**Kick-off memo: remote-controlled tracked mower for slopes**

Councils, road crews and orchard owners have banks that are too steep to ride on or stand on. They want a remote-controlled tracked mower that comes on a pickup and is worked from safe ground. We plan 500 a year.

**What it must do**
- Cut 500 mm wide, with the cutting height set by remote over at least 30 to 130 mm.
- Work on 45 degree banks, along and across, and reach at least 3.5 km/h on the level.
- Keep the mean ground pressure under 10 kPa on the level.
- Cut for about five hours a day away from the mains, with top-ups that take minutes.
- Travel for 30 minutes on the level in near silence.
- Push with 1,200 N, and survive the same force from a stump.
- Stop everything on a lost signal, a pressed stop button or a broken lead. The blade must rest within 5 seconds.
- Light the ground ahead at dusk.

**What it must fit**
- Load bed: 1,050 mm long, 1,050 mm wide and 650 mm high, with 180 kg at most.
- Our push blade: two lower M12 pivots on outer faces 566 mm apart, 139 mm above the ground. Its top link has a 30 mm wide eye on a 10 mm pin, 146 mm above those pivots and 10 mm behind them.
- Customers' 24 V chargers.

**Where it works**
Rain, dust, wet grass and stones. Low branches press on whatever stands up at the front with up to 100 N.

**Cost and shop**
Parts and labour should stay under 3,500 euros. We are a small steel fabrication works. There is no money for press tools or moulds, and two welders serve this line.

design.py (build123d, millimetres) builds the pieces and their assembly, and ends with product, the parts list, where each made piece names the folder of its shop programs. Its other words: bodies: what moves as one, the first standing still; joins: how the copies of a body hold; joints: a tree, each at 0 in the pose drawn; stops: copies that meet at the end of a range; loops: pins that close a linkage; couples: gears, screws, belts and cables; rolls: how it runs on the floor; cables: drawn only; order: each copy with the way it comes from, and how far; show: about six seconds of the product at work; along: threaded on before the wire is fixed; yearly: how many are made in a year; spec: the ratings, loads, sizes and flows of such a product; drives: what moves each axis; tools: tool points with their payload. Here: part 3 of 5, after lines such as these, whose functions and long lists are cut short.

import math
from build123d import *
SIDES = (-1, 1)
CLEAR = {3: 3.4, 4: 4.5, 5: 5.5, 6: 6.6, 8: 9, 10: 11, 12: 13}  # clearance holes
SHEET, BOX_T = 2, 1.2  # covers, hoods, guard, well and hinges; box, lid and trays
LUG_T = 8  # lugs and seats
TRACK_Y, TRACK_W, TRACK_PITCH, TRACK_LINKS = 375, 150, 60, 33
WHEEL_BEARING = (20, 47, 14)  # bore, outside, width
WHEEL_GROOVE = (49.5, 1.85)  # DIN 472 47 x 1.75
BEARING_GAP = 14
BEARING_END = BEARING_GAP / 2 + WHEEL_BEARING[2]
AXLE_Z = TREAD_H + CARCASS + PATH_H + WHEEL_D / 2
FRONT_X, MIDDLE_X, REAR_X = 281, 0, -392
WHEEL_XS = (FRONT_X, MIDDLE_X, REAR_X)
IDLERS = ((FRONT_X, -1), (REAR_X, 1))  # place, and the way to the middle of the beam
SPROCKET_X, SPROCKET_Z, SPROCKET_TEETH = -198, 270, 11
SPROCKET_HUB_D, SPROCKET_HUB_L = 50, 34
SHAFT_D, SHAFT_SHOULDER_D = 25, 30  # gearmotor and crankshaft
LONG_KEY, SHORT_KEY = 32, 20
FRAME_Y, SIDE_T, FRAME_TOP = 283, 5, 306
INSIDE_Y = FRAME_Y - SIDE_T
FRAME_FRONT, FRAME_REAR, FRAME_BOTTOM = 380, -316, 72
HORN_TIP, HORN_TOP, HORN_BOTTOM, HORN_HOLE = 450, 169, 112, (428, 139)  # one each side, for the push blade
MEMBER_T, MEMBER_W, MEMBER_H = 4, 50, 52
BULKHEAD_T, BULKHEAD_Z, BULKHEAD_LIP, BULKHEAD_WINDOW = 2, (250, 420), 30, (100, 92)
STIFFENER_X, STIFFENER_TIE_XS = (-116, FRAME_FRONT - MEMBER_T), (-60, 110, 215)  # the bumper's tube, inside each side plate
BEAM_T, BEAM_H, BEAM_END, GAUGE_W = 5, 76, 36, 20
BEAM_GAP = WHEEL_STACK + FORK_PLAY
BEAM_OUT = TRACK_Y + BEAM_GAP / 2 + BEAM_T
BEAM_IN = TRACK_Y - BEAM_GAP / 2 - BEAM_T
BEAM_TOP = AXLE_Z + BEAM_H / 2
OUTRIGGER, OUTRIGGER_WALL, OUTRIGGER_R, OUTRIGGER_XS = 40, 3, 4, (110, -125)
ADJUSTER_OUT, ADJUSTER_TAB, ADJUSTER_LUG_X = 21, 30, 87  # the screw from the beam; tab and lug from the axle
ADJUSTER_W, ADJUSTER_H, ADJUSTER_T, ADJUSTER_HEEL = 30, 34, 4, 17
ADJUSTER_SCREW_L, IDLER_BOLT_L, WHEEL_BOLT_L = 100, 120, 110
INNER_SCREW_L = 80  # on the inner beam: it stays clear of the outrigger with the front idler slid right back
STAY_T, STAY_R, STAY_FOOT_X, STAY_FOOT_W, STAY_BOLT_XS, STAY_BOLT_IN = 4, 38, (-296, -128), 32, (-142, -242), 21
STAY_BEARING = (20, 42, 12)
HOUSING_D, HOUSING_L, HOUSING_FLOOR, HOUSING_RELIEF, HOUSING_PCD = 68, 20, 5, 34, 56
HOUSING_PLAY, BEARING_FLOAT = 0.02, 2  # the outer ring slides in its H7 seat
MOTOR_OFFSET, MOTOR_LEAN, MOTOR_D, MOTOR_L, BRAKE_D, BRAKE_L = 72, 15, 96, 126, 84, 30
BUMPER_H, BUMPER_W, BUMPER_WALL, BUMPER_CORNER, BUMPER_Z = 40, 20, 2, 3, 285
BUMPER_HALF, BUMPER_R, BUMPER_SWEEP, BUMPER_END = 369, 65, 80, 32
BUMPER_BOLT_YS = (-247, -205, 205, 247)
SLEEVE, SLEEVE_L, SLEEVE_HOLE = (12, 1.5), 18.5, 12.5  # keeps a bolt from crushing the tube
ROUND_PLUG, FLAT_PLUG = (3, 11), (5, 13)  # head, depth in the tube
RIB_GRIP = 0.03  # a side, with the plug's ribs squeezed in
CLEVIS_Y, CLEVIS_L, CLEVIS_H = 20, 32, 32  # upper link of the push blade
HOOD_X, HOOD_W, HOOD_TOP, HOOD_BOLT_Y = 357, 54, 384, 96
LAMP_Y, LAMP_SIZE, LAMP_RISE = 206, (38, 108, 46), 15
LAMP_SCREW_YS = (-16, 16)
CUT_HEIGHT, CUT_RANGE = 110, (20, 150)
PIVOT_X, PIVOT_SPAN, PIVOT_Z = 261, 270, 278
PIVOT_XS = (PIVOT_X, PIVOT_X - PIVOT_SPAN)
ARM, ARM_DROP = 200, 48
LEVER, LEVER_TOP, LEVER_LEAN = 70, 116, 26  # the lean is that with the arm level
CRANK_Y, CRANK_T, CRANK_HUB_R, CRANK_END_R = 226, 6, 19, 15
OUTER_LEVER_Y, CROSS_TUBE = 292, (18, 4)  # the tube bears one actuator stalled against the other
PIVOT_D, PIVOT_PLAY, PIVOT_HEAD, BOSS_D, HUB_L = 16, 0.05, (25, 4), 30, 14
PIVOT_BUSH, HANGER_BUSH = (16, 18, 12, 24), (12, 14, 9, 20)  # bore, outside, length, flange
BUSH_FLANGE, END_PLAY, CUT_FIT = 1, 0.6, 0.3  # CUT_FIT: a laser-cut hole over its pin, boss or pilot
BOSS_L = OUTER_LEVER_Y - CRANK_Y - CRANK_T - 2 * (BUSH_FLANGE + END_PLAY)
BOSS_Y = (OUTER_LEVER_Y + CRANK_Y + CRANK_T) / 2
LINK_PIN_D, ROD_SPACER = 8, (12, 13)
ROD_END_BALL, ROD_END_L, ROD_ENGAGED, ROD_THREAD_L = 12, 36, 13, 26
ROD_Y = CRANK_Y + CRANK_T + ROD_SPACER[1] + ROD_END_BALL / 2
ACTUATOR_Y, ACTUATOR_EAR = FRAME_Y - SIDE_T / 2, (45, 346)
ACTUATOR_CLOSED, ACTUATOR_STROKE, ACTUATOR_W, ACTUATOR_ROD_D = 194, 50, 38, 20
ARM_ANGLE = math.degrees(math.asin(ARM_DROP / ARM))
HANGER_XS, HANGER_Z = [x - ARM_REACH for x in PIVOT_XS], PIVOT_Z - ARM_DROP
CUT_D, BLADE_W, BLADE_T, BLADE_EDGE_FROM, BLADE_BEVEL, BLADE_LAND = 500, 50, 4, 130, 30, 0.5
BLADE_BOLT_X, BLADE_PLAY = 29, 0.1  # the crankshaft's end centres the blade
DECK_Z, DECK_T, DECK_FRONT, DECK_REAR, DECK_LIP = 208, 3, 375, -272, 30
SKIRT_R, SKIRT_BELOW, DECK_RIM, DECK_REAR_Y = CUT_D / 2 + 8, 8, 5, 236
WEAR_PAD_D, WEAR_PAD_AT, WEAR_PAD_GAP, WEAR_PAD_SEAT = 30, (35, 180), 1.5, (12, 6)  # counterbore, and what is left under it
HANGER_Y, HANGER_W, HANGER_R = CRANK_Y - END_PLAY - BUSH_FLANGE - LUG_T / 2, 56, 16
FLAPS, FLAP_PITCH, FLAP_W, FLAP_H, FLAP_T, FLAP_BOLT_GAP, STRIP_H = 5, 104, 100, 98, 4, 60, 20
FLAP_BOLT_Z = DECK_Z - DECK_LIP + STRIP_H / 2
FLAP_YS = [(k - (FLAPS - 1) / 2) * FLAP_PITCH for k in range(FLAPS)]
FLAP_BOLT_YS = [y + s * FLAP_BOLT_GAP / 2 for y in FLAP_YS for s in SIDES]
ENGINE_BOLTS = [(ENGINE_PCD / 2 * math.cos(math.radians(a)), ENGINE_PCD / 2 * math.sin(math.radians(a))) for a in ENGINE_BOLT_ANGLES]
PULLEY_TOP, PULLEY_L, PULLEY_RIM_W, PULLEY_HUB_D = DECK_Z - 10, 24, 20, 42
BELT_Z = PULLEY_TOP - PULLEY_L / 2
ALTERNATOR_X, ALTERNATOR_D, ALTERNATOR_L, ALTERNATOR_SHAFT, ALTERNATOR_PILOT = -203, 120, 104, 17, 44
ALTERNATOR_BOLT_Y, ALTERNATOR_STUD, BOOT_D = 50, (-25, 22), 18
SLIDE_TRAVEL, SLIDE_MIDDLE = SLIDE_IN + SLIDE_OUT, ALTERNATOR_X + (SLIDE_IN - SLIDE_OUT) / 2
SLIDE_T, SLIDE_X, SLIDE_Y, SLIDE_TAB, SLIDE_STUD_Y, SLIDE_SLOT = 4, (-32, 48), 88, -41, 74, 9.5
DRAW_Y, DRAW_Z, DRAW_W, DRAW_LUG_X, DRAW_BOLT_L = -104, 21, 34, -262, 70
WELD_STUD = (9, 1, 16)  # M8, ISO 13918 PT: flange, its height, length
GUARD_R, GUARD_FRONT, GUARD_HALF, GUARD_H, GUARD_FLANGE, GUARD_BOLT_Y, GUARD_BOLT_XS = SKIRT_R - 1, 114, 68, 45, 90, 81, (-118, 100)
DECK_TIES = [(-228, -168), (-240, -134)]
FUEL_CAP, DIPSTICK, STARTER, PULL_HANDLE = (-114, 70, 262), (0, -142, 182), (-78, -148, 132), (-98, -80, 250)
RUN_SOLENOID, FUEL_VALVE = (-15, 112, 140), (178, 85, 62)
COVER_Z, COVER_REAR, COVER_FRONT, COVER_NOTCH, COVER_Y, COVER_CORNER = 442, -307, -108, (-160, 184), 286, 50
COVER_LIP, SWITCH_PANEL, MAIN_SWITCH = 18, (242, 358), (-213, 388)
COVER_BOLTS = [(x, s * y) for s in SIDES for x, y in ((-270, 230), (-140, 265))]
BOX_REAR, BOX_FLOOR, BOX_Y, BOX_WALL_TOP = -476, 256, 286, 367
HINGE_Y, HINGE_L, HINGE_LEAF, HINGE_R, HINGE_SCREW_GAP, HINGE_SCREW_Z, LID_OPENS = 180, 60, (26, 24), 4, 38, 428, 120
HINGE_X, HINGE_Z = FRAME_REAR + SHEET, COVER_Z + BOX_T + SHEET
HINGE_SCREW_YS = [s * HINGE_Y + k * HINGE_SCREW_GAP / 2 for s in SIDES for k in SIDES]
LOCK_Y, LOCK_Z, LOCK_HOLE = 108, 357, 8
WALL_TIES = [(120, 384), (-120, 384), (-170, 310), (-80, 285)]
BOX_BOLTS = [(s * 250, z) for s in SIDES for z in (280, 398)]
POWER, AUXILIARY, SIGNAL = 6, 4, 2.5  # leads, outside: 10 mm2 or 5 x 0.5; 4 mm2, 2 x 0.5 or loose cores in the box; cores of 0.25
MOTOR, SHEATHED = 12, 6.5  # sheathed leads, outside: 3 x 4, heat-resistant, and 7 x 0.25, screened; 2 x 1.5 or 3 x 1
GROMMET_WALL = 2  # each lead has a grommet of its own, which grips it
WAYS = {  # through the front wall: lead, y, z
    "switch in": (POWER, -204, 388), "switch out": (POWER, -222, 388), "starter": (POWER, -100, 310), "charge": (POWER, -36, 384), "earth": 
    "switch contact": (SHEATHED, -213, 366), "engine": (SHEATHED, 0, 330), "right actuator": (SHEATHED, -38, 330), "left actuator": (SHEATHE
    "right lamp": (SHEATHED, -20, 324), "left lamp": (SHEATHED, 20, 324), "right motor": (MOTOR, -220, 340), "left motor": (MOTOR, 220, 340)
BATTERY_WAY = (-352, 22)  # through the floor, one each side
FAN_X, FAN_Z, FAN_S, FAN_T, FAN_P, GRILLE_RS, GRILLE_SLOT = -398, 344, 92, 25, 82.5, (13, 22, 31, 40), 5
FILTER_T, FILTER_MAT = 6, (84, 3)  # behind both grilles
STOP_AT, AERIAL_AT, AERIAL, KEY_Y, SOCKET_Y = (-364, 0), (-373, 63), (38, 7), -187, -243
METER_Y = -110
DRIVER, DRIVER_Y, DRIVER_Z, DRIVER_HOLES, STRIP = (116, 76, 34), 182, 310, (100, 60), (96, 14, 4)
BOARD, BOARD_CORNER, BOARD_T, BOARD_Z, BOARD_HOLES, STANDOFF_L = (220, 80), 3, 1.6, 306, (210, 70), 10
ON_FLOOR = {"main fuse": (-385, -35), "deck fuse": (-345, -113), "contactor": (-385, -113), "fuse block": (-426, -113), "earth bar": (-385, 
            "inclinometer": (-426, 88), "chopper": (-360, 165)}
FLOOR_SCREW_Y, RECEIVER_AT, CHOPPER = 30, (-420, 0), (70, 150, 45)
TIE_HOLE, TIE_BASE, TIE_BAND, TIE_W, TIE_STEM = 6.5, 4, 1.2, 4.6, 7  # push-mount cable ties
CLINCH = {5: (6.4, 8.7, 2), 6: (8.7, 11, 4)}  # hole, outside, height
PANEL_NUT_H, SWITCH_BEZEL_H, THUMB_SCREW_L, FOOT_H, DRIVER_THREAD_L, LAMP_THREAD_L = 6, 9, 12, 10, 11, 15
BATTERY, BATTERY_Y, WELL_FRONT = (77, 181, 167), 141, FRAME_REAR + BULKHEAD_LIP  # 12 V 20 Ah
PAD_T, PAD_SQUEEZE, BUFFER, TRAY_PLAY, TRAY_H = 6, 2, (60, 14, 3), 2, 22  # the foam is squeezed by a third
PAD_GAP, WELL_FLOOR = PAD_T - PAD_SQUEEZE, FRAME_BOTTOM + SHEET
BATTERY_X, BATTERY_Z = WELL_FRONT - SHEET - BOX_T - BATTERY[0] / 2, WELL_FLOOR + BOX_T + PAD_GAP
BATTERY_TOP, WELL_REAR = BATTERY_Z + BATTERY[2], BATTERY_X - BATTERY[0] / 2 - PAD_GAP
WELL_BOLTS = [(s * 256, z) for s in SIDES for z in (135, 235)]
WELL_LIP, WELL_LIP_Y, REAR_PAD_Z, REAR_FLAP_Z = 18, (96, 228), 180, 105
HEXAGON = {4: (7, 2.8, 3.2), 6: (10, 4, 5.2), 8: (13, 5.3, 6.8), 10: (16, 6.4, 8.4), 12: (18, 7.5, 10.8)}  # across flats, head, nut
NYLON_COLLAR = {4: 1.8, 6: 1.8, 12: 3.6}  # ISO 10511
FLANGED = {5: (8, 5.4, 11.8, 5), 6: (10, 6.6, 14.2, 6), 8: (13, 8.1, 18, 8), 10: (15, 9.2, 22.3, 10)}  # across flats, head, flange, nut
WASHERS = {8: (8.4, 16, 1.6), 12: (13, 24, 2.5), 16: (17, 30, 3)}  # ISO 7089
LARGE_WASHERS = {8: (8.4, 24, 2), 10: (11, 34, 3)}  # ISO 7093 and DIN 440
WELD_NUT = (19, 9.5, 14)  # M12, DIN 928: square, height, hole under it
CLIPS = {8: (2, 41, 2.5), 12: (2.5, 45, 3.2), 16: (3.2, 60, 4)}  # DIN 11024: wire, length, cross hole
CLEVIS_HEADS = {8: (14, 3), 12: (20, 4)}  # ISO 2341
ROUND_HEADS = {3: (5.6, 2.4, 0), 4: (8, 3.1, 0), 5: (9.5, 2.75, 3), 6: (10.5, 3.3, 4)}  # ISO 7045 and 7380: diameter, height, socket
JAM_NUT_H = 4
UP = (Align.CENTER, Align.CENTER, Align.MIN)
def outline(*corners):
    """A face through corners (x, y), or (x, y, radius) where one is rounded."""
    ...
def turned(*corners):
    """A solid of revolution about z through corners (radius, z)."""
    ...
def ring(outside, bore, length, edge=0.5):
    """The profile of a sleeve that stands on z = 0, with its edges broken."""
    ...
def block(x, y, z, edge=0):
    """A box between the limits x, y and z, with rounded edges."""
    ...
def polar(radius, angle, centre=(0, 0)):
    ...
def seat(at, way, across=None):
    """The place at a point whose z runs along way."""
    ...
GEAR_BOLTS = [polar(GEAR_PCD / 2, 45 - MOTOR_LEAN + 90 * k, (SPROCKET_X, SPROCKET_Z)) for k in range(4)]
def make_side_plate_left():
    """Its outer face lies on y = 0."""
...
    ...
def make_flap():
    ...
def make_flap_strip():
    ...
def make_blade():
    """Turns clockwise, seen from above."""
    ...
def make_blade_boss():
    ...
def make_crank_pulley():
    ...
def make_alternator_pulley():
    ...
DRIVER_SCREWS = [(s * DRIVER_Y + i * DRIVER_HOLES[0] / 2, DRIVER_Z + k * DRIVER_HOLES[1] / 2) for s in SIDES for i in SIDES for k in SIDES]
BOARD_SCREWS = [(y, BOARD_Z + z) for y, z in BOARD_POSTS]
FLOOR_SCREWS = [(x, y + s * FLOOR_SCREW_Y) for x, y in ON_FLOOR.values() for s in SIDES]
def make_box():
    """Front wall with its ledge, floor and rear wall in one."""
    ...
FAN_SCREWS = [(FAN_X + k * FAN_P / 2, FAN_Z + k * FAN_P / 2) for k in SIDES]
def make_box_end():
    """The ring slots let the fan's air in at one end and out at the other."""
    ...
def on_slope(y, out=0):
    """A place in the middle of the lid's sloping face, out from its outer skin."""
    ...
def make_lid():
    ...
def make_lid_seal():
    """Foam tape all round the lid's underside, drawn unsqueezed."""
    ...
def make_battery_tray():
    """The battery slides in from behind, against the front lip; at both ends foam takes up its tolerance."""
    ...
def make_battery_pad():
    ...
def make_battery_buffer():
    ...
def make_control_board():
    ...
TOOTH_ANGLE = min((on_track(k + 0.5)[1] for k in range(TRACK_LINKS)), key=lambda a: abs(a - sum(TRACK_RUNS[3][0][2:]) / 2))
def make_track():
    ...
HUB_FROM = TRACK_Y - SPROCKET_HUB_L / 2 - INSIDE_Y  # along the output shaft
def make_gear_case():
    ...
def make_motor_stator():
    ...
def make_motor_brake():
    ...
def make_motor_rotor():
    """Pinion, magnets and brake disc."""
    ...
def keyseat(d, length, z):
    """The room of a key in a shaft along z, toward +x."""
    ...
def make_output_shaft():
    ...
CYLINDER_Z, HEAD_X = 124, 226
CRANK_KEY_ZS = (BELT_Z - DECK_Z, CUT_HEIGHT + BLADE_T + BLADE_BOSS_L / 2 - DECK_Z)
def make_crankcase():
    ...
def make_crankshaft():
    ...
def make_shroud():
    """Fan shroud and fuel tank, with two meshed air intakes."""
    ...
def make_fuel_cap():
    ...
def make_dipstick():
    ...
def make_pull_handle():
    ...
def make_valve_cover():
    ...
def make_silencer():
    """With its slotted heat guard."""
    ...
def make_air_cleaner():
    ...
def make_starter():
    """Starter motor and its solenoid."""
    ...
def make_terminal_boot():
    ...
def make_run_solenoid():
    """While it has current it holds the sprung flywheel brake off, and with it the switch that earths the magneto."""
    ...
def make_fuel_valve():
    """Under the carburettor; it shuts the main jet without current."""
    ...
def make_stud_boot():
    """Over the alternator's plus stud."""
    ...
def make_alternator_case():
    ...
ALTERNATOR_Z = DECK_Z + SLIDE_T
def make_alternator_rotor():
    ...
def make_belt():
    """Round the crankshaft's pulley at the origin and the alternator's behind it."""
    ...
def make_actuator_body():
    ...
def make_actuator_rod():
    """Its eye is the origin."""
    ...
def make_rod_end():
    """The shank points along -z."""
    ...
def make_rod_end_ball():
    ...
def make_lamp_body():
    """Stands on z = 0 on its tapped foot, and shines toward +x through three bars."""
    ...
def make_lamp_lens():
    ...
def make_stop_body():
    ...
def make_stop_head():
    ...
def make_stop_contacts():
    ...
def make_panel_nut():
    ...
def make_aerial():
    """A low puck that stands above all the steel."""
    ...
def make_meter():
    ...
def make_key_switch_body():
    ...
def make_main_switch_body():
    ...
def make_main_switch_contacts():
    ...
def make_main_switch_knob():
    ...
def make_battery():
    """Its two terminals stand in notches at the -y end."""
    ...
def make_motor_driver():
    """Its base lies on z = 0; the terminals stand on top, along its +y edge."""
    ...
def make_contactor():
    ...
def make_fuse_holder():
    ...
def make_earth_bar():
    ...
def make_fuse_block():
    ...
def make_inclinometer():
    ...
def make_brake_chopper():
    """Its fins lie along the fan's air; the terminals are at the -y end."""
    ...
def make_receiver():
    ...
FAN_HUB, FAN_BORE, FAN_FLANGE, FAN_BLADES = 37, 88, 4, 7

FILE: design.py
def make_fan_frame():
    with BuildPart() as frame:
        with BuildSketch(Plane.XY, Plane.XY.offset(FAN_T - FAN_FLANGE)):
            RectangleRounded(FAN_S, FAN_S, 4)
        extrude(amount=FAN_FLANGE)
        Cylinder(FAN_S / 2 - 0.2, FAN_T, align=UP)
        with GridLocations(FAN_P, FAN_P, 2, 2):
            Cylinder(4, FAN_T, align=UP)
            Hole(4.3 / 2)
        Hole(FAN_BORE / 2)
        Cylinder(FAN_HUB / 2, 3, align=UP)
        with PolarLocations(0, 2):
            Box(FAN_S - 2, 4, 3, align=UP)
            Box(4, FAN_S - 2, 3, align=UP)
        Cylinder(3, FAN_T - 6, align=UP)
    return frame.part


def make_fan_rotor():
    with BuildPart() as rotor:
        add(turned((3.05, 3.4), (FAN_HUB / 2, 3.4), (FAN_HUB / 2, FAN_T - 0.5, 1.5), (0, FAN_T - 0.5), (0, FAN_T - 6), (3.05, FAN_T - 6)))
        with PolarLocations(0, FAN_BLADES):
            with Locations(Location((28, 0, 14), (50, 0, 0))):
                Box(27, 22, 1.2)
    return rotor.part


def make_air_filter():
    mat_d, mat_t = FILTER_MAT
    with BuildPart() as cassette:
        with BuildSketch():
            RectangleRounded(FAN_S, FAN_S, 4)
            with GridLocations(FAN_P, FAN_P, 2, 2):
                Circle(CLEAR[4] / 2, mode=Mode.SUBTRACT)
        extrude(amount=FILTER_T)
        Cylinder(mat_d / 2, FILTER_T - mat_t, align=UP, mode=Mode.SUBTRACT)
    return cassette.part


def make_grommet(lead):
    r, bore, lip = lead / 2 + GROMMET_WALL, lead / 2 + 0.1, 2
    return turned((bore, lip), (r + 2, lip, 0.8), (r + 2, 0, 0.8), (r, 0), (r, -BOX_T), (r + 1, -BOX_T), (r, -BOX_T - lip), (bore, -BOX_T - lip))


def make_tube_plug(section, wall, head, deep):
    """Its head lies on the tube's end at z = 0; section gives the tube's outline, set in by so much."""
    with BuildPart() as plug:
        extrude(section(0), head)
        fillet(plug.edges().group_by(Axis.Z)[-1], 0.4 * head)
        extrude(section(wall + 1.2), -deep)
        for k in range(4):
            extrude(Pos(0, 0, -deep * (k + 1) / 4.6) * section(wall - RIB_GRIP), 0.9)  # ribs
        extrude(section(wall + 2.6), -deep, mode=Mode.SUBTRACT)
    return plug.part


def cross_tube_section(inset):
    with BuildSketch() as face:
        Circle(CROSS_TUBE[0] / 2 - inset)
    return face.sketch


def tie_rise(bundle):
    """From the panel to the middle of the leads."""
    return TIE_BASE + TIE_BAND + bundle / 2


def make_cable_tie(bundle):
    """Drawn tight and cut off; its fir-tree stem goes into a panel at z = 0, and the leads run along y."""
    r = TIE_HOLE / 2 + RIB_GRIP
    with BuildPart() as tie:
        add(turned((0, -TIE_STEM), (r - 1.2, -TIE_STEM), (r, 2 - TIE_STEM), (r, 0), (r + 3, 0), (r + 1, TIE_BASE), (0, TIE_BASE)))
        Box(TIE_W, TIE_W, TIE_BASE + TIE_BAND / 2, align=UP)
        with Locations(seat((0, 0, tie_rise(bundle)), (0, 1, 0))):
            Cylinder(bundle / 2 + TIE_BAND, TIE_W)
            Cylinder(bundle / 2 + 0.1, TIE_W, mode=Mode.SUBTRACT)
    return tie.part


def make_hinge_lid_leaf():
    """The pin runs along y through the origin."""
    with BuildPart() as leaf:
        add(block((-HINGE_LEAF[0], 0), (-HINGE_L / 2, HINGE_L / 2), (-SHEET, 0)))
        with Locations(seat((0, 0, 0), (0, 1, 0))):
            Cylinder(HINGE_R, HINGE_L)
            Cylinder(HINGE_R + 0.3, HINGE_L / 2 + 0.4, mode=Mode.SUBTRACT)
            Cylinder(HINGE_R / 2 + 0.1, HINGE_L, mode=Mode.SUBTRACT)
    return leaf.part


def make_hinge_box_leaf():
    """With the pin, its friction sleeve, and a nose that stops the lid."""
    with BuildPart() as leaf:
        add(block((-SHEET, 0), (-HINGE_L / 2, HINGE_L / 2), (-HINGE_LEAF[1], 0)))
        with Locations(seat((0, 0, 0), (0, 1, 0))):
            Cylinder(HINGE_R + 0.3, HINGE_L, mode=Mode.SUBTRACT)
            Cylinder(HINGE_R + 0.1, HINGE_L / 2)
            Cylinder(HINGE_R / 2, HINGE_L)
        add(block((-SHEET, 0), (-HINGE_L / 4, HINGE_L / 4), (-2 * HINGE_R, 0)))
        with BuildSketch(Plane.XZ):
            add(outline((0, 0), (HINGE_R + 1, 0), polar(2 * HINGE_R - 1, 150 - LID_OPENS), polar(2 * HINGE_R - 1, 180 - LID_OPENS)))
        extrude(amount=HINGE_L / 4, both=True)
        with Locations([seat((0, s * HINGE_SCREW_GAP / 2, HINGE_SCREW_Z - HINGE_Z), (1, 0, 0)) for s in SIDES]):
            Cylinder(CLEAR[5] / 2, 4 * SHEET, mode=Mode.SUBTRACT)
    return leaf.part


# ---------------------------------------------------------------- bought: bearings and fasteners

def make_bearing_rings(size, split_d):
    """Inner and outer ring, standing on z = 0; the seals go with the outer one."""
    bore, outside, width = size
    seal, lip = outside / 2 - 3.5, split_d / 2 + 0.3
    return (turned(*ring(split_d, bore, width, 0.3)),
            turned((seal, 0), (outside / 2 - 0.3, 0), (outside / 2, 0.3), (outside / 2, width - 0.3), (outside / 2 - 0.3, width), (seal, width),
                   (seal, width - 0.3), (lip, width - 0.3), (lip, 0.3), (seal, 0.3)))


def make_bore_circlip():
    with BuildPart() as clip:
        with BuildSketch():
            Circle(WHEEL_GROOVE[0] / 2)
            with Locations((0, -0.9)):
                Circle(WHEEL_GROOVE[0] / 2 - 3.5, mode=Mode.SUBTRACT)
            with Locations([(s * 6.5, -20.5) for s in SIDES]):
                Circle(3)
                Circle(1.25, mode=Mode.SUBTRACT)
            Rectangle(7.3, WHEEL_GROOVE[0], align=(Align.CENTER, Align.MAX), mode=Mode.SUBTRACT)
        extrude(amount=1.75)
    return clip.part


def make_shaft_circlip():
    with BuildPart() as clip:
        with BuildSketch():
            with Locations((0, 0.6)):
                Circle(14.4)
            with Locations([(s * 4.3, -13.8) for s in SIDES]):
                Circle(2.4)
                Circle(1, mode=Mode.SUBTRACT)
            Circle(23.9 / 2, mode=Mode.SUBTRACT)
            Rectangle(4.2, SHAFT_D, align=(Align.CENTER, Align.MAX), mode=Mode.SUBTRACT)
        extrude(amount=1.2)
    return clip.part


def make_r_clip(pin):
    """Fitted: its straight leg lies on the x axis, in a pin along z."""
    wire, length, _ = CLIPS[pin]
    grip, loop, bend, y = (pin + wire) / 2 + 0.05, 2.4 * wire, 2 * wire, 3.2 * wire
    x = math.sqrt((grip + bend) ** 2 - y**2)
    back = -x - math.sqrt((bend + loop) ** 2 - (y - loop) ** 2)
    f, g, tip = loop / (loop + bend), grip / (grip + bend), length + back - loop - wire / 2
    with BuildPart() as clip:
        with BuildLine() as path:
            Line((tip, 0), (back, 0))
            a = TangentArc((back, 0), (back + f * (-x - back), loop + f * (y - loop)), tangent=(-1, 0))
            b = TangentArc(a @ 1, (-g * x, g * y), tangent=a % 1)
            c = TangentArc(b @ 1, (g * x, g * y), tangent=b % 1)
            TangentArc(c @ 1, (x + 0.77 * bend, y - 0.64 * bend), tangent=c % 1)
        with BuildSketch(Plane((tip, 0, 0), z_dir=(-1, 0, 0))):
            Circle(wire / 2)
        sweep(path=path.line)
    return clip.part


def make_flanged_bush(size):
    """Its flange seats on z = 0."""
    bore, outside, length, flange = size
    end = BUSH_FLANGE - length
    return turned((bore / 2, end), (outside / 2 - 0.4, end), (outside / 2, end + 0.8), (outside / 2, 0), (flange / 2, 0), (flange / 2, BUSH_FLANGE), (bore / 2, BUSH_FLANGE))


def make_parallel_key(shaft, length):
    """As it lies in a shaft along z."""
    with BuildPart() as key:
        add(keyseat(shaft, length, 0))
    return key.part


def make_washer(bore, outside, thickness):
    return turned((bore / 2, 0), (outside / 2, 0), (outside / 2, thickness), (bore / 2, thickness))


def shank(d, length):
    return turned((0, -length), (d / 2 - 0.12 * d, -length), (d / 2, 0.12 * d - length), (d / 2, 0), (0, 0))


def hexagon(flats, height, flange=0):
    with BuildPart() as head:
        with BuildSketch():
            RegularPolygon(flats / 2, 6, major_radius=False)
        extrude(amount=height)
        Cone(0.475 * flats + 1.732 * height, 0.475 * flats, height, align=UP, mode=Mode.INTERSECT)
        if flange:
            add(turned((0, 0), (flange / 2, 0), (flange / 2, 1.2), (flats / 2 - 0.5, 2.4), (0, 2.4)))
    return head.part


def make_bolt(d, length, flanged=False):
    with BuildPart() as part:
        add(hexagon(*FLANGED[d][:3]) if flanged else hexagon(*HEXAGON[d][:2]))
        add(shank(d, length))
    return part.part


def make_nut(d, flanged=False, height=None, nylon=False):
    with BuildPart() as part:
        add(hexagon(FLANGED[d][0], FLANGED[d][3], FLANGED[d][2]) if flanged else hexagon(HEXAGON[d][0], height or HEXAGON[d][2]))
        if nylon:
            with Locations((0, 0, HEXAGON[d][2])):
                Cone(0.47 * HEXAGON[d][0], 0.4 * HEXAGON[d][0], NYLON_COLLAR[d], align=UP)
        Hole(d / 2)
    return part.part


def make_weld_nut():
    with BuildPart() as nut:
        with BuildSketch():
            RectangleRounded(WELD_NUT[0], WELD_NUT[0], 2)
            Circle(12 / 2, mode=Mode.SUBTRACT)
        extrude(amount=WELD_NUT[1])
    return nut.part


def make_weld_stud():
    flange, height, length = WELD_STUD
    return turned((0, 0), (flange / 2, 0), (flange / 2, height), (8 / 2, height), (8 / 2, length - 0.8), (8 / 2 - 0.8, length), (0, length))


def make_round_screw(d, length):
    """A button head with a hexagon socket, or a pan head with a cross recess."""
    head_d, head_h, socket = ROUND_HEADS[d]
    with BuildPart() as screw:
        add(turned((0, 0), (head_d / 2, 0), (head_d / 2, head_h * (0.15 if socket else 0.45)), (head_d * 0.3, head_h), (0, head_h)))
        add(shank(d, length))
        with BuildSketch(Plane.XY.offset(head_h)):
            if socket:
                RegularPolygon(socket / 2, 6, major_radius=False)
            else:
                Rectangle(head_d / 2, d / 5)
                Rectangle(d / 5, head_d / 2)
        extrude(amount=-0.6 * head_h, mode=Mode.SUBTRACT)
    return screw.part


def make_thumb_screw():
    with BuildPart() as screw:
        add(turned((0, 0), (6, 0), (6, 10), (12, 10), (12, 15, 1), (0, 15)))
        add(shank(6, THUMB_SCREW_L))
    return screw.part


def make_clevis_pin(d, grip):
    return headed_pin(d, CLEVIS_HEADS[d], grip)


def make_clinch_nut(d):
    hole, outside, height = CLINCH[d]
    return turned((d / 2, -0.9), (hole / 2, -0.9), (hole / 2, 0), (outside / 2, 0), (outside / 2, height), (d / 2, height))


def make_standoff():
    with BuildPart() as standoff:
        with BuildSketch():
            RegularPolygon(5.5 / 2, 6, major_radius=False)
            Circle(3 / 2, mode=Mode.SUBTRACT)
        extrude(amount=STANDOFF_L)
    return standoff.part


# ---------------------------------------------------------------- places

UPWARD, DOWNWARD, FORWARD, BACKWARD, LEFT, RIGHT = (0, 0, 1), (0, 0, -1), (1, 0, 0), (-1, 0, 0), (0, 1, 0), (0, -1, 0)
FLIP = Rot(180, 0, 0)


def outward(s, x, y, z, across=None):
    """The place on side s whose z points away from the machine's middle."""
    return seat((x, s * y, z), (0, s, 0), across)


def inward(s, x, y, z, across=None):
    return seat((x, s * y, z), (0, -s, 0), across)


def along(distance):
    return Pos(0, 0, distance)


def in_elevation(angle):
    x, z = polar(1, angle)
    return x, 0, z


WHEELS = [outward(s, x, TRACK_Y, AXLE_Z) for s in SIDES for x in WHEEL_XS]
AXLE_ENDS = [[at * turn * along(BEAM_GAP / 2 + BEAM_T + ADJUSTER_T * (x != MIDDLE_X)) for turn in (Rot(), FLIP)] for at, x in zip(WHEELS, WHEEL_XS * 2)]
ADJUSTERS = [face(s, x, y, AXLE_Z, (way, 0, 0)) for s in SIDES for x, way in IDLERS for face, y in ((outward, BEAM_OUT), (inward, BEAM_IN))]
ADJUSTER_HEADS = [at * seat((ADJUSTER_TAB + HEXAGON[10][1], 0, ADJUSTER_OUT), BACKWARD) for at in ADJUSTERS]
GEARMOTORS = [outward(s, SPROCKET_X, INSIDE_Y, SPROCKET_Z, in_elevation(90 - MOTOR_LEAN)) for s in SIDES]
OUTPUTS = [outward(s, SPROCKET_X, INSIDE_Y, SPROCKET_Z, in_elevation(TOOTH_ANGLE)) for s in SIDES]
HOUSINGS = [inward(s, SPROCKET_X, BEAM_OUT - STAY_T, SPROCKET_Z, UPWARD) for s in SIDES]
LAMPS = [Pos(HOOD_X, s * LAMP_Y, FRAME_TOP) for s in SIDES]
STIFFENER_Y = INSIDE_Y - BUMPER_W / 2
STIFFENERS = [seat((0, s * STIFFENER_Y, PIVOT_Z), FORWARD, UPWARD) for s in SIDES]
BUMPER_FACE, SLEEVE_END = FRAME_FRONT + BUMPER_W, FRAME_FRONT + BUMPER_WALL + SLEEVE_L
BUMPER_TIP = polar(BUMPER_END, 90 + BUMPER_SWEEP, polar(BUMPER_R, BUMPER_SWEEP, (FRAME_FRONT + BUMPER_W / 2 - BUMPER_R, BUMPER_HALF)))
BUMPER_ENDS = [seat((BUMPER_TIP[0], s * BUMPER_TIP[1], BUMPER_Z), (*polar(1, s * (90 + BUMPER_SWEEP)), 0), UPWARD) for s in SIDES]

LEVER_PINS = [polar(LEVER, 90 - LEVER_LEAN + ARM_ANGLE, (x, PIVOT_Z)) for x in PIVOT_XS]
CROSS_TUBE_AT = polar(LEVER_TOP, 90 - LEVER_LEAN + ARM_ANGLE, (PIVOT_X, PIVOT_Z))
DROOP = Rot(0, -ARM_ANGLE, 0)
LIFT_RANGE = [round(ARM_ANGLE - math.degrees(math.asin((ARM_DROP + CUT_HEIGHT - height) / ARM)), 1) for height in CUT_RANGE]
ACTUATOR_LINE = Vector(LEVER_PINS[0]) - Vector(ACTUATOR_EAR)
ACTUATOR_TILT = math.degrees(math.atan2(ACTUATOR_LINE.Y, ACTUATOR_LINE.X))
ACTUATOR_RANGE = [round((Vector(polar(LEVER, 90 - LEVER_LEAN + ARM_ANGLE - a, (PIVOT_X, PIVOT_Z))) - Vector(ACTUATOR_EAR)).length - ACTUATOR_LINE.length, 1) for a in LIFT_RANGE]
ROD_ENDS = [seat((x, s * ROD_Y, z), way, UPWARD) for s in SIDES for (x, z), way in zip(LEVER_PINS, (FORWARD, BACKWARD))]
ROD_SPACER_YS = ((CRANK_Y + CRANK_T, ROD_Y + ROD_END_BALL / 2), (CRANK_Y + CRANK_T,))  # at the front and rear levers

# Headed pins: diameter, grip and the places of their heads
HANGER_GRIP = CRANK_Y + CRANK_T - HANGER_Y + LUG_T / 2 + END_PLAY
PINS = {name: (d, grip, [outward(s, x, y, z, DOWNWARD if name == "Actuator" else (-s, 0, 0)) for s in SIDES for x, z in places]) for name, d, grip, y, places in (
    ("Front pivot", PIVOT_D, FRONT_GRIP, OUTER_LEVER_Y + CRANK_T, [(PIVOT_XS[0], PIVOT_Z)]),
    ("Rear pivot", PIVOT_D, REAR_GRIP, OUTER_LEVER_Y, [(PIVOT_XS[1], PIVOT_Z)]),
    ("Hanger", HANGER_BUSH[0], HANGER_GRIP, CRANK_Y + CRANK_T, [(x, HANGER_Z) for x in HANGER_XS]),
    ("Lever", LINK_PIN_D, FRONT_GRIP, OUTER_LEVER_Y + CRANK_T, LEVER_PINS[:1]),
    ("Actuator", LINK_PIN_D, ACTUATOR_ROD_D + END_PLAY, ACTUATOR_Y + (ACTUATOR_ROD_D + END_PLAY) / 2, [ACTUATOR_EAR]))}
PIN_WASHERS = {name: [at * along(-grip) * FLIP for at in heads] for name, (d, grip, heads) in PINS.items()}
PIN_CLIPS = {name: [at * along(-clip_depth(d, grip)) for at in heads] for name, (d, grip, heads) in PINS.items()}

ON_DECK, UNDER_DECK = along(DECK_Z), along(DECK_Z - DECK_T)
GUARD_BOLTS = [(x, s * GUARD_BOLT_Y) for s in SIDES for x in GUARD_BOLT_XS]
ALTERNATOR = Pos(ALTERNATOR_X, 0, ALTERNATOR_Z)
UNDER_PULLEY = Pos(ALTERNATOR_X, 0, PULLEY_TOP - PULLEY_L) * FLIP
SLIDE_STUDS = [ON_DECK * Pos(SLIDE_MIDDLE, s * SLIDE_STUD_Y) for s in SIDES]
WEAR_PADS = [outward(s, WEAR_PAD_AT[0], SKIRT_R + DECK_T, WEAR_PAD_AT[1]) for s in SIDES]
FLAP_ROWS = FRONT_FLAPS, REAR_FLAPS = seat((DECK_FRONT, 0, FLAP_BOLT_Z), FORWARD), seat((WELL_REAR - SHEET, 0, REAR_FLAP_Z), BACKWARD, RIGHT)

FLOOR_Z, WALL_X = BOX_FLOOR + BOX_T, BOX_REAR + BOX_T  # inside the box
STOP, PUCK = (Pos(*at, COVER_Z + BOX_T) for at in (STOP_AT, AERIAL_AT))
PANEL_PLACES = [STOP, PUCK, *[on_slope(y) for y in (METER_Y, KEY_Y, SOCKET_Y)]]
STANDS = {name: Pos(*at, FLOOR_Z) for name, at in ON_FLOOR.items()}
GROMMETS = {d: [seat((FRAME_REAR, y, z), FORWARD) for lead, y, z in WAYS.values() if lead == d] for d in (POWER, SHEATHED, MOTOR)}
FLOOR_GROMMETS = [Pos(BATTERY_WAY[0], s * BATTERY_WAY[1], FLOOR_Z) for s in SIDES]
SWITCH = seat((COVER_FRONT, *MAIN_SWITCH), FORWARD)
FAN = seat((FAN_X, FILTER_T - BOX_Y, FAN_Z), LEFT)
HINGES = [Pos(HINGE_X, s * HINGE_Y, HINGE_Z) for s in SIDES]

ON_STIFFENERS = [[seat((x, s * STIFFENER_Y, PIVOT_Z + BUMPER_H / 2), UPWARD, LEFT) for x in STIFFENER_TIE_XS] for s in SIDES]
ON_WALL = [seat((FRAME_REAR, y, z), FORWARD, UPWARD) for y, z in WALL_TIES]
ON_DECK_TOP = [seat((x, y, DECK_Z), UPWARD, LEFT) for x, y in DECK_TIES]

if __name__ == "__main__":
    outrigger, inner_beam, outer_beam, stay_seat = make_outrigger(), make_inner_beam(), make_outer_beam(), make_stay_seat()
    adjuster_lug, adjuster_bracket, pivot_boss = make_adjuster_lug(), make_adjuster_bracket(), make_pivot_boss()
    beam_gauge, nut_bracket, weld_nut, weld_stud = make_beam_gauge(), make_nut_bracket(), make_weld_nut(), make_weld_stud()
    clevis_lug, lamp_hood, lamp_body, lamp_lens = make_clevis_lug(), make_lamp_hood(), make_lamp_body(), make_lamp_lens()
    wheel, axle, axle_spacer, bearing_spacer = make_wheel(), make_axle(), make_axle_spacer(), make_bearing_spacer()
    sprocket, bearing_housing, track = make_sprocket(), make_bearing_housing(), make_track()
    wheel_inner, wheel_outer = make_bearing_rings(WHEEL_BEARING, 28.6)
    stay_inner, stay_outer = make_bearing_rings(STAY_BEARING, 27)
    bore_circlip, shaft_circlip = make_bore_circlip(), make_shaft_circlip()
    gear_case, output_shaft = make_gear_case(), make_output_shaft()
    motor_stator, motor_rotor, motor_brake = make_motor_stator(), make_motor_rotor(), make_motor_brake()
    front_crank, rear_crank, outer_lever, crank_hub = make_front_crank(), make_rear_crank(), make_outer_lever(), make_crank_hub()
    front_pivot_pin, rear_pivot_pin = make_front_pivot_pin(), make_rear_pivot_pin()
    hanger_pin, lever_pin, actuator_pin = (make_clevis_pin(*PINS[name][:2]) for name in ("Hanger", "Lever", "Actuator"))
    pivot_bush, hanger_bush, hanger = make_flanged_bush(PIVOT_BUSH), make_flanged_bush(HANGER_BUSH), make_hanger()
    tie_rod, rod_spacer, rod_end, rod_end_ball = make_tie_rod(), make_rod_spacer(), make_rod_end(), make_rod_end_ball()
    actuator_body, actuator_rod = make_actuator_body(), make_actuator_rod()
    flap, flap_strip, wear_pad = make_flap(), make_flap_strip(), make_wear_pad()
    box_end, battery_tray, air_filter = make_box_end(), make_battery_tray(), make_air_filter()
    battery_pad, battery_buffer = make_battery_pad(), make_battery_buffer()
    battery, motor_driver, standoff, grommets = make_battery(), make_motor_driver(), make_standoff(), {d: make_grommet(d) for d in GROMMETS}
    lid_leaf, box_leaf, thumb_screw, panel_nut = make_hinge_lid_leaf(), make_hinge_box_leaf(), make_thumb_screw(), make_panel_nut()
    bumper_sleeve, bumper_plug = make_bumper_sleeve(), make_tube_plug(bumper_section, BUMPER_WALL, *FLAT_PLUG)
    cross_tube_plug = make_tube_plug(cross_tube_section, CROSS_TUBE[1], *ROUND_PLUG)
    stiffener, fuse_holder, ties = make_stiffener(), make_fuse_holder(), {d: make_cable_tie(d) for d in (SHEATHED, POWER, 2 * SHEATHED)}
    long_key = make_parallel_key(SHAFT_D, LONG_KEY)
    washers, clips = {d: make_washer(*size) for d, size in WASHERS.items()}, {d: make_r_clip(d) for d in CLIPS}
    bolts = {size: make_bolt(*size) for size in ((10, ADJUSTER_SCREW_L), (10, INNER_SCREW_L), (12, IDLER_BOLT_L), (12, WHEEL_BOLT_L), (12, 35), (8, DRAW_BOLT_L))}
    flange_bolts = {size: make_bolt(*size, flanged=True) for size in ((5, 10), (6, 12), (6, 20), (8, 16), (8, 20), (8, 35), (8, 45), (10, 35))}
    lock_nuts, flange_nuts = {d: make_nut(d, nylon=True) for d in NYLON_COLLAR}, {d: make_nut(d, flanged=True) for d in (6, 8)}
    adjuster_nut, jam_nut = make_nut(10), make_nut(8, height=JAM_NUT_H)
    screws = {size: make_round_screw(*size) for size in ((3, 6), (4, 10), (4, 16), (4, 40), (5, 8), (6, 16))}
    clinch_nuts = {d: make_clinch_nut(d) for d in CLINCH}

    assembly = Compound(children=[
        Pos(0, -FRAME_Y) * make_side_plate_right(),  # Side plate right-1
        Pos(0, FRAME_Y) * make_side_plate_left(),  # Side plate left-1
        Pos(FRAME_FRONT, 0, FRAME_TOP) * make_front_member(),  # Front member-1
        Pos(FRAME_REAR, 0) * make_bulkhead(),  # Bulkhead-1
        Location() * make_battery_well(),  # Battery well-1
        *[at * stiffener for at in STIFFENERS],  # Stiffener
        *[at * along(STIFFENER_X[0]) * FLIP * bumper_plug for at in STIFFENERS],  # Stiffener plug
        *[outward(s, x, FRAME_Y, AXLE_Z) * outrigger for s in SIDES for x in OUTRIGGER_XS],  # Outrigger
        *[Pos(0, s * (BEAM_IN + BEAM_T / 2), AXLE_Z) * inner_beam for s in SIDES],  # Inner beam
        *[Pos(0, s * (BEAM_OUT - BEAM_T / 2), AXLE_Z) * outer_beam for s in SIDES],  # Outer beam
        *[Pos(x, s * TRACK_Y, AXLE_Z - OUTRIGGER / 2) * beam_gauge for s in SIDES for x in OUTRIGGER_XS],  # Beam gauge
        *[at * Pos(ADJUSTER_LUG_X, 0) * adjuster_lug for at in ADJUSTERS],  # Adjuster lug
        *[Pos(0, s * (BEAM_OUT - STAY_BOLT_IN), BEAM_TOP) * turn * stay_seat for s, turn in zip(SIDES, (along(-LUG_T) * FLIP, Rot()))],  # Stay seat
        *[outward(s, x, BOSS_Y - BOSS_L / 2, PIVOT_Z) * pivot_boss for s in SIDES for x in PIVOT_XS],  # Pivot boss
        *[outward(s, x, BOSS_Y, PIVOT_Z) * turn * along(BOSS_L / 2) * pivot_bush for s in SIDES for turn in (Rot(), FLIP) for x in PIVOT_XS],  # Pivot bush
        *[outward(s, HORN_HOLE[0], FRAME_Y, HORN_HOLE[1]) * bolts[12, 35] for s in SIDES],  # Horn bolt
        *[inward(s, HORN_HOLE[0], INSIDE_Y, HORN_HOLE[1]) * lock_nuts[12] for s in SIDES],  # Horn nut

        Pos(BUMPER_FACE - BUMPER_W / 2, 0, BUMPER_Z) * make_bumper(),  # Bumper-1
        *[seat((SLEEVE_END - SLEEVE_L / 2, y, BUMPER_Z), FORWARD) * bumper_sleeve for y in BUMPER_BOLT_YS],  # Bumper sleeve
        *[at * bumper_plug for at in BUMPER_ENDS],  # Bumper plug
        *[seat((BUMPER_FACE, s * CLEVIS_Y, BUMPER_Z), FORWARD) * clevis_lug for s in SIDES],  # Clevis lug
        *[seat((SLEEVE_END, y, BUMPER_Z), FORWARD) * flange_bolts[8, 35] for y in BUMPER_BOLT_YS],  # Bumper bolt
        *[seat((FRAME_FRONT - MEMBER_T, y, BUMPER_Z), BACKWARD) * flange_nuts[8] for y in BUMPER_BOLT_YS],  # Bumper nut
        *[at * lamp_body for at in LAMPS],  # Lamp body
        *[at * lamp_lens for at in LAMPS],  # Lamp lens
        *[at * Pos(0, y, -MEMBER_T) * FLIP * screws[6, 16] for at in LAMPS for y in LAMP_SCREW_YS],  # Lamp screw
        *[Pos(HOOD_X, 0, FRAME_TOP) * Rot(0, 0, 90 - 90 * s) * lamp_hood for s in SIDES],  # Lamp hood
        *[Pos(HOOD_X, s * HOOD_BOLT_Y, FRAME_TOP + SHEET) * flange_bolts[8, 16] for s in SIDES],  # Hood bolt
        *[Pos(HOOD_X, s * HOOD_BOLT_Y, FRAME_TOP - MEMBER_T) * FLIP * flange_nuts[8] for s in SIDES],  # Hood nut
        along(COVER_Z) * make_top_cover(),  # Top cover-1
        *[Pos(x, y, COVER_Z + SHEET) * flange_bolts[5, 10] for x, y in COVER_BOLTS],  # Cover bolt

        *[at * wheel for at in WHEELS],  # Wheel
        *[at * along(z) * wheel_outer for at in WHEELS for z in (-BEARING_END, BEARING_GAP / 2)],  # Wheel bearing outer
        *[at * along(z) * wheel_inner for at in WHEELS for z in (-BEARING_END, BEARING_GAP / 2)],  # Wheel bearing inner
        *[at * along(BEARING_END) * bore_circlip for at in WHEELS],  # Wheel circlip
        *[at * along(-BEARING_GAP / 2) * bearing_spacer for at in WHEELS],  # Bearing spacer
        *[at * along(-AXLE_L / 2) * axle for at in WHEELS],  # Axle
        *[at * turn * along(BEARING_END) * axle_spacer for at in WHEELS for turn in (Rot(), FLIP)],  # Axle spacer
        *[head * washers[12] for head, _ in AXLE_ENDS],  # Axle washer
        *[head * along(WASHERS[12][2]) * bolts[12, IDLER_BOLT_L] for (head, _), x in zip(AXLE_ENDS, WHEEL_XS * 2) if x != MIDDLE_X],  # Idler bolt
        *[head * along(WASHERS[12][2]) * bolts[12, WHEEL_BOLT_L] for (head, _), x in zip(AXLE_ENDS, WHEEL_XS * 2) if x == MIDDLE_X],  # Road wheel bolt
        *[tail * weld_nut for _, tail in AXLE_ENDS],  # Axle nut
        *[at * adjuster_bracket for at in ADJUSTERS[::2]],  # Adjuster bracket
        *[at * nut_bracket for at in ADJUSTERS[1::2]],  # Nut bracket
        *[at * bolts[10, ADJUSTER_SCREW_L] for at in ADJUSTER_HEADS[::2]],  # Adjuster screw
        *[at * bolts[10, INNER_SCREW_L] for at in ADJUSTER_HEADS[1::2]],  # Inner adjuster screw
        *[at * seat((ADJUSTER_LUG_X - LUG_T / 2, 0, ADJUSTER_OUT), BACKWARD) * adjuster_nut for at in ADJUSTERS],  # Adjuster nut

        *[at * gear_case for at in GEARMOTORS],  # Gear case
        *[at * motor_stator for at in GEARMOTORS],  # Motor stator
        *[at * motor_brake for at in GEARMOTORS],  # Motor brake
        *[at * motor_rotor for at in GEARMOTORS],  # Motor rotor
        *[at * output_shaft for at in OUTPUTS],  # Output shaft
        *[outward(s, x, FRAME_Y, z) * flange_bolts[8, 20] for s in SIDES for x, z in GEAR_BOLTS],  # Gearmotor bolt
        *[at * along(TRACK_Y - INSIDE_Y) * long_key for at in OUTPUTS],  # Sprocket key
        *[at * along(TRACK_Y - INSIDE_Y) * sprocket for at in OUTPUTS],  # Sprocket
        *[at * along(HUB_FROM + SPROCKET_HUB_L) * shaft_circlip for at in OUTPUTS],  # Sprocket circlip
        Pos(0, -BEAM_OUT) * make_stay_right(),  # Stay right-1
        Pos(0, BEAM_OUT) * make_stay_left(),  # Stay left-1
        *[Pos(x, s * (BEAM_OUT - STAY_BOLT_IN), BEAM_TOP + STAY_T) * flange_bolts[8, 16] for s in SIDES for x in STAY_BOLT_XS],  # Stay bolt
        *[at * bearing_housing for at in HOUSINGS],  # Bearing housing
        *[at * Pos(*polar(HOUSING_PCD / 2, 120 * k), -STAY_T) * FLIP * screws[6, 16] for at in HOUSINGS for k in range(3)],  # Housing screw
        *[at * along(HOUSING_FLOOR + BEARING_FLOAT) * stay_outer for at in HOUSINGS],  # Stay bearing outer
        *[at * along(HOUSING_FLOOR + BEARING_FLOAT) * stay_inner for at in HOUSINGS],  # Stay bearing inner
        *[Pos(0, s * TRACK_Y) * track for s in SIDES],  # Track

        *[Pos(PIVOT_X, s * (CRANK_Y + CRANK_T / 2), PIVOT_Z) * DROOP * front_crank for s in SIDES],  # Front crank
        *[Pos(PIVOT_X, s * (OUTER_LEVER_Y + CRANK_T / 2), PIVOT_Z) * DROOP * outer_lever for s in SIDES],  # Outer lever
        seat((CROSS_TUBE_AT[0], 0, CROSS_TUBE_AT[1]), LEFT) * make_cross_tube(),  # Cross tube-1
        *[outward(s, CROSS_TUBE_AT[0], CROSS_TUBE_L / 2, CROSS_TUBE_AT[1]) * cross_tube_plug for s in SIDES],  # Cross tube plug
        *[Pos(PIVOT_XS[1], s * (CRANK_Y + CRANK_T / 2), PIVOT_Z) * DROOP * rear_crank for s in SIDES],  # Rear crank
        *[inward(s, PIVOT_XS[1], CRANK_Y, PIVOT_Z) * crank_hub for s in SIDES],  # Crank hub
        *[at * front_pivot_pin for at in PINS["Front pivot"][2]],  # Front pivot pin
        *[at * washers[PIVOT_D] for at in PIN_WASHERS["Front pivot"]],  # Front pivot washer
        *[at * clips[PIVOT_D] for at in PIN_CLIPS["Front pivot"]],  # Front pivot clip
        *[at * rear_pivot_pin for at in PINS["Rear pivot"][2]],  # Rear pivot pin
        *[at * washers[PIVOT_D] for at in PIN_WASHERS["Rear pivot"]],  # Rear pivot washer
        *[at * clips[PIVOT_D] for at in PIN_CLIPS["Rear pivot"]],  # Rear pivot clip
        *[at * hanger_pin for at in PINS["Hanger"][2]],  # Hanger pin
        *[at * washers[HANGER_BUSH[0]] for at in PIN_WASHERS["Hanger"]],  # Hanger washer
        *[at * clips[HANGER_BUSH[0]] for at in PIN_CLIPS["Hanger"]],  # Hanger clip
        *[at * lever_pin for at in PINS["Lever"][2]],  # Lever pin
        *[at * washers[LINK_PIN_D] for at in PIN_WASHERS["Lever"]],  # Lever washer
        *[at * clips[LINK_PIN_D] for at in PIN_CLIPS["Lever"]],  # Lever clip
        *[at * actuator_pin for at in PINS["Actuator"][2]],  # Actuator pin
        *[at * washers[LINK_PIN_D] for at in PIN_WASHERS["Actuator"]],  # Actuator washer
        *[at * clips[LINK_PIN_D] for at in PIN_CLIPS["Actuator"]],  # Actuator clip
        *[seat((LEVER_PINS[0][0] - PIVOT_SPAN / 2, s * ROD_Y, LEVER_PINS[0][1]), FORWARD) * tie_rod for s in SIDES],  # Tie rod
        *[at * rod_end for at in ROD_ENDS],  # Rod end
        *[at * rod_end_ball for at in ROD_ENDS],  # Rod end ball
        *[at * along(-ROD_END_L) * FLIP * jam_nut for at in ROD_ENDS],  # Jam nut
        *[outward(s, x, y, z) * rod_spacer for s in SIDES for (x, z), ys in zip(LEVER_PINS, ROD_SPACER_YS) for y in ys],  # Rod spacer
        *[outward(s, LEVER_PINS[1][0], ROD_Y + ROD_END_BALL / 2, LEVER_PINS[1][1]) * flange_bolts[8, 45] for s in SIDES],  # Rod bolt
        *[inward(s, LEVER_PINS[1][0], CRANK_Y, LEVER_PINS[1][1]) * flange_nuts[8] for s in SIDES],  # Rod nut
        *[Pos(ACTUATOR_EAR[0], s * ACTUATOR_Y, ACTUATOR_EAR[1]) * Rot(0, -ACTUATOR_TILT, 0) * actuator_body for s in SIDES],  # Actuator body
        *[Pos(LEVER_PINS[0][0], s * ACTUATOR_Y, LEVER_PINS[0][1]) * Rot(0, -ACTUATOR_TILT, 0) * actuator_rod for s in SIDES],  # Actuator rod

        ON_DECK * make_deck_top(),  # Deck top-1
        UNDER_DECK * make_skirt(),  # Skirt-1
        along(CUT_HEIGHT - SKIRT_BELOW) * make_skirt_rim(),  # Skirt rim-1
        *[at * wear_pad for at in WEAR_PADS],  # Wear pad
        *[at * along(WEAR_PAD_SEAT[1]) * screws[6, 16] for at in WEAR_PADS],  # Pad screw
        *[at * along(-DECK_T) * FLIP * lock_nuts[6] for at in WEAR_PADS],  # Pad nut
        *[ON_DECK * Pos(x, s * HANGER_Y) * hanger for s in SIDES for x in HANGER_XS],  # Hanger
        *[outward(s, x, HANGER_Y + LUG_T / 2, HANGER_Z) * hanger_bush for s in SIDES for x in HANGER_XS],  # Hanger bush
        ON_DECK * Pos(DRAW_LUG_X, DRAW_Y) * make_draw_lug(),  # Draw lug-1
        *[row * Pos(y, 0) * flap for row in FLAP_ROWS for y in FLAP_YS],  # Flap
        *[row * along(FLAP_T) * flap_strip for row in FLAP_ROWS],  # Flap strip
        *[FRONT_FLAPS * Pos(y, 0, FLAP_T + DECK_T) * flange_bolts[6, 20] for y in FLAP_BOLT_YS],  # Flap bolt
        *[REAR_FLAPS * Pos(y, 0, -SHEET) * FLIP * screws[6, 16] for y in FLAP_BOLT_YS],  # Flap screw
        *[at * Pos(y, 0) * lock_nuts[6] for at in (FRONT_FLAPS * along(-DECK_T) * FLIP, REAR_FLAPS * along(FLAP_T + DECK_T)) for y in FLAP_BOLT_YS],  # Flap nut
        UNDER_DECK * make_belt_guard(),  # Belt guard-1
        *[UNDER_DECK * Pos(x, y, -SHEET) * FLIP * flange_bolts[6, 12] for x, y in GUARD_BOLTS],  # Guard bolt
        *[ON_DECK * Pos(x, y) * flange_nuts[6] for x, y in GUARD_BOLTS],  # Guard nut
        ON_DECK * make_crankcase(),  # Crankcase-1
        ON_DECK * make_crankshaft(),  # Crankshaft-1
        ON_DECK * make_shroud(),  # Engine shroud-1
        ON_DECK * Pos(FUEL_CAP) * along(-14) * make_fuel_cap(),  # Fuel cap-1
        ON_DECK * Pos(DIPSTICK) * along(-20) * make_dipstick(),  # Dipstick-1
        ON_DECK * Pos(PULL_HANDLE) * along(-6) * make_pull_handle(),  # Pull handle-1
        ON_DECK * Pos(HEAD_X, 0, CYLINDER_Z - 4) * make_valve_cover(),  # Valve cover-1
        ON_DECK * make_silencer(),  # Silencer-1
        ON_DECK * make_air_cleaner(),  # Air cleaner-1
        ON_DECK * make_starter(),  # Starter-1
        ON_DECK * Pos(STARTER) * make_terminal_boot(),  # Terminal boot-1
        ON_DECK * make_run_solenoid(),  # Run solenoid-1
        ON_DECK * Pos(FUEL_VALVE) * make_fuel_valve(),  # Fuel valve-1
        *[UNDER_DECK * Pos(x, y) * FLIP * flange_bolts[8, 20] for x, y in ENGINE_BOLTS],  # Engine bolt
        ON_DECK * along(CRANK_KEY_ZS[0]) * make_parallel_key(SHAFT_D, SHORT_KEY),  # Pulley key-1
        along(BELT_Z) * make_crank_pulley(),  # Crank pulley-1
        ON_DECK * along(CRANK_KEY_ZS[1]) * long_key,  # Blade key-1
        along(CUT_HEIGHT + BLADE_T) * make_blade_boss(),  # Blade boss-1
        along(CUT_HEIGHT) * Rot(0, 0, 90) * make_blade(),  # Blade-1
        along(CUT_HEIGHT) * FLIP * make_washer(*LARGE_WASHERS[10]),  # Blade washer-1
        along(CUT_HEIGHT - LARGE_WASHERS[10][2]) * FLIP * flange_bolts[10, 35],  # Centre bolt-1
        *[Pos(0, s * BLADE_BOLT_X, CUT_HEIGHT) * FLIP * flange_bolts[8, 16] for s in SIDES],  # Blade bolt
        ON_DECK * Pos(ALTERNATOR_X, 0) * make_alternator_slide(),  # Alternator slide-1
        ALTERNATOR * make_alternator_case(),  # Alternator case-1
        ALTERNATOR * make_alternator_rotor(),  # Alternator rotor-1
        ALTERNATOR * Pos(ALTERNATOR_STUD[0], -ALTERNATOR_STUD[1], ALTERNATOR_L) * make_stud_boot(),  # Stud boot-1
        *[ON_DECK * Pos(ALTERNATOR_X, s * ALTERNATOR_BOLT_Y) * FLIP * flange_bolts[8, 20] for s in SIDES],  # Alternator bolt
        *[at * weld_stud for at in SLIDE_STUDS],  # Slide stud
        *[at * along(SLIDE_T) * flange_nuts[8] for at in SLIDE_STUDS],  # Slide nut
        ON_DECK * seat((DRAW_LUG_X - LUG_T / 2, DRAW_Y, DRAW_Z), BACKWARD) * bolts[8, DRAW_BOLT_L],  # Draw bolt-1
        ON_DECK * seat((ALTERNATOR_X + SLIDE_TAB + SLIDE_T, DRAW_Y, DRAW_Z), FORWARD) * flange_nuts[8],  # Draw nut-1
        Pos(ALTERNATOR_X, 0, BELT_Z + 1) * make_parallel_key(ALTERNATOR_SHAFT, SHORT_KEY),  # Alternator key-1
        Pos(ALTERNATOR_X, 0, BELT_Z) * make_alternator_pulley(),  # Alternator pulley-1
        UNDER_PULLEY * make_washer(*LARGE_WASHERS[8]),  # Pulley washer-1
        UNDER_PULLEY * along(LARGE_WASHERS[8][2]) * flange_bolts[8, 20],  # Pulley bolt-1
        along(BELT_Z) * make_belt(),  # Belt-1

        *[Pos(BATTERY_X, s * BATTERY_Y, WELL_FLOOR) * battery_tray for s in SIDES],  # Battery tray
        *[Pos(0, s * BATTERY_Y) * at * battery_pad for at in (Pos(BATTERY_X, 0, WELL_FLOOR + BOX_T), seat((WELL_REAR, 0, REAR_PAD_Z), FORWARD, UPWARD)) for s in SIDES],  # Battery pad
        *[seat((BATTERY_X, s * BATTERY_Y + k * (BATTERY[1] / 2 + TRAY_PLAY), WELL_FLOOR + TRAY_H - BUFFER[1] / 2 - 1), (0, -k, 0)) * battery_buffer for s in SIDES for k in SIDES],  # Battery buffer
        *[Pos(BATTERY_X, s * BATTERY_Y, BATTERY_Z) * Rot(0, 0, 90 - 90 * s) * battery for s in SIDES],  # Battery
        Location() * make_battery_cover(),  # Battery cover-1
        *[seat((WELL_REAR - SHEET, y, z), BACKWARD) * flange_bolts[6, 12] for y, z in WELL_BOLTS],  # Well bolt

        Location() * make_box(),  # Box-1
        *[Pos(0, s * (BOX_Y + BOX_T / 2)) * box_end for s in SIDES],  # Box end
        *[seat((FRAME_REAR + BULKHEAD_T, y, z), FORWARD) * flange_bolts[8, 16] for y, z in BOX_BOLTS],  # Box bolt
        *[seat((FRAME_REAR - BOX_T, y, z), BACKWARD) * flange_nuts[8] for y, z in BOX_BOLTS],  # Box nut
        *[at * grommets[POWER] for at in (*GROMMETS[POWER], *FLOOR_GROMMETS)],  # Grommet
        *[at * grommets[SHEATHED] for at in GROMMETS[SHEATHED]],  # Lead grommet
        *[at * grommets[MOTOR] for at in GROMMETS[MOTOR]],  # Motor grommet
        *[seat((WALL_X, s * DRIVER_Y, DRIVER_Z), FORWARD) * motor_driver for s in SIDES],  # Motor driver
        *[seat((BOX_REAR, y, z), BACKWARD) * screws[4, 10] for y, z in DRIVER_SCREWS],  # Driver screw
        seat((WALL_X + STANDOFF_L, 0, BOARD_Z), FORWARD) * make_control_board(),  # Control board-1
        *[seat((WALL_X, y, z), FORWARD) * standoff for y, z in BOARD_SCREWS],  # Standoff

        *[seat((WALL_X + STANDOFF_L + BOARD_T, y, z), FORWARD) * screws[3, 6] for y, z in BOARD_SCREWS],  # Board screw
        *[seat((BOX_REAR, y, z), BACKWARD) * screws[3, 6] for y, z in BOARD_SCREWS],  # Standoff screw
        STANDS["contactor"] * make_contactor(),  # Contactor-1
        *[STANDS[name] * fuse_holder for name in ("main fuse", "deck fuse")],  # Fuse holder
        STANDS["fuse block"] * make_fuse_block(),  # Fuse block-1
        STANDS["earth bar"] * make_earth_bar(),  # Earth bar-1
        STANDS["inclinometer"] * make_inclinometer(),  # Inclinometer-1
        STANDS["chopper"] * make_brake_chopper(),  # Brake chopper-1
        *[Pos(x, y, BOX_FLOOR) * FLIP * screws[4, 10] for x, y in FLOOR_SCREWS],  # Floor screw
        Pos(*RECEIVER_AT, FLOOR_Z) * make_receiver(),  # Receiver-1
        FAN * make_fan_frame(),  # Fan frame-1
        FAN * make_fan_rotor(),  # Fan rotor-1
        *[inward(s, FAN_X, BOX_Y, FAN_Z) * air_filter for s in SIDES],  # Air filter
        *[outward(-1, x, BOX_Y + BOX_T, z) * screws[4, 40] for x, z in FAN_SCREWS],  # Fan screw
        *[outward(1, x, BOX_Y + BOX_T, z) * screws[4, 16] for x, z in FAN_SCREWS],  # Filter screw
        *[inward(s, x, BOX_Y - FILTER_T - fan, z) * lock_nuts[4] for s, fan in zip(SIDES, (FAN_T, 0)) for x, z in FAN_SCREWS],  # Fan nut
        SWITCH * make_main_switch_body(),  # Main switch body-1
        SWITCH * make_main_switch_knob(),  # Main switch knob-1
        SWITCH * make_main_switch_contacts(),  # Main switch contacts-1
        SWITCH * along(-SHEET) * FLIP * panel_nut,  # Main switch nut-1
        *[at * ties[2 * SHEATHED] for at, *_ in ON_STIFFENERS],  # Loom tie
        *[at * ties[POWER] for at in (*ON_WALL[:3], ON_DECK_TOP[0])],  # Power tie
        *[at * ties[SHEATHED] for at in (*ON_STIFFENERS[0][1:], *ON_STIFFENERS[1][1:], ON_WALL[3], ON_DECK_TOP[1])],  # Lead tie

        Location() * make_lid(),  # Lid-1
        Location() * make_lid_seal(),  # Lid seal-1
        *[at * lid_leaf for at in HINGES],  # Hinge lid leaf
        *[at * box_leaf for at in HINGES],  # Hinge box leaf
        *[seat((HINGE_X, y, HINGE_SCREW_Z), FORWARD) * screws[5, 8] for y in HINGE_SCREW_YS],  # Hinge screw
        *[seat((FRAME_REAR - BOX_T, y, HINGE_SCREW_Z), BACKWARD) * clinch_nuts[5] for y in HINGE_SCREW_YS],  # Hinge nut
        *[seat((BOX_REAR - BOX_T, s * LOCK_Y, LOCK_Z), BACKWARD) * thumb_screw for s in SIDES],  # Thumb screw
        *[seat((WALL_X, s * LOCK_Y, LOCK_Z), FORWARD) * clinch_nuts[6] for s in SIDES],  # Thumb screw nut
        STOP * make_stop_body(),  # Stop button collar-1
        STOP * make_stop_head(),  # Stop button head-1
        STOP * make_stop_contacts(),  # Stop button contacts-1
        PUCK * make_aerial(),  # Aerial-1
        on_slope(METER_Y) * make_meter(),  # Voltmeter-1
        on_slope(KEY_Y) * make_key_switch_body(),  # Key switch body-1
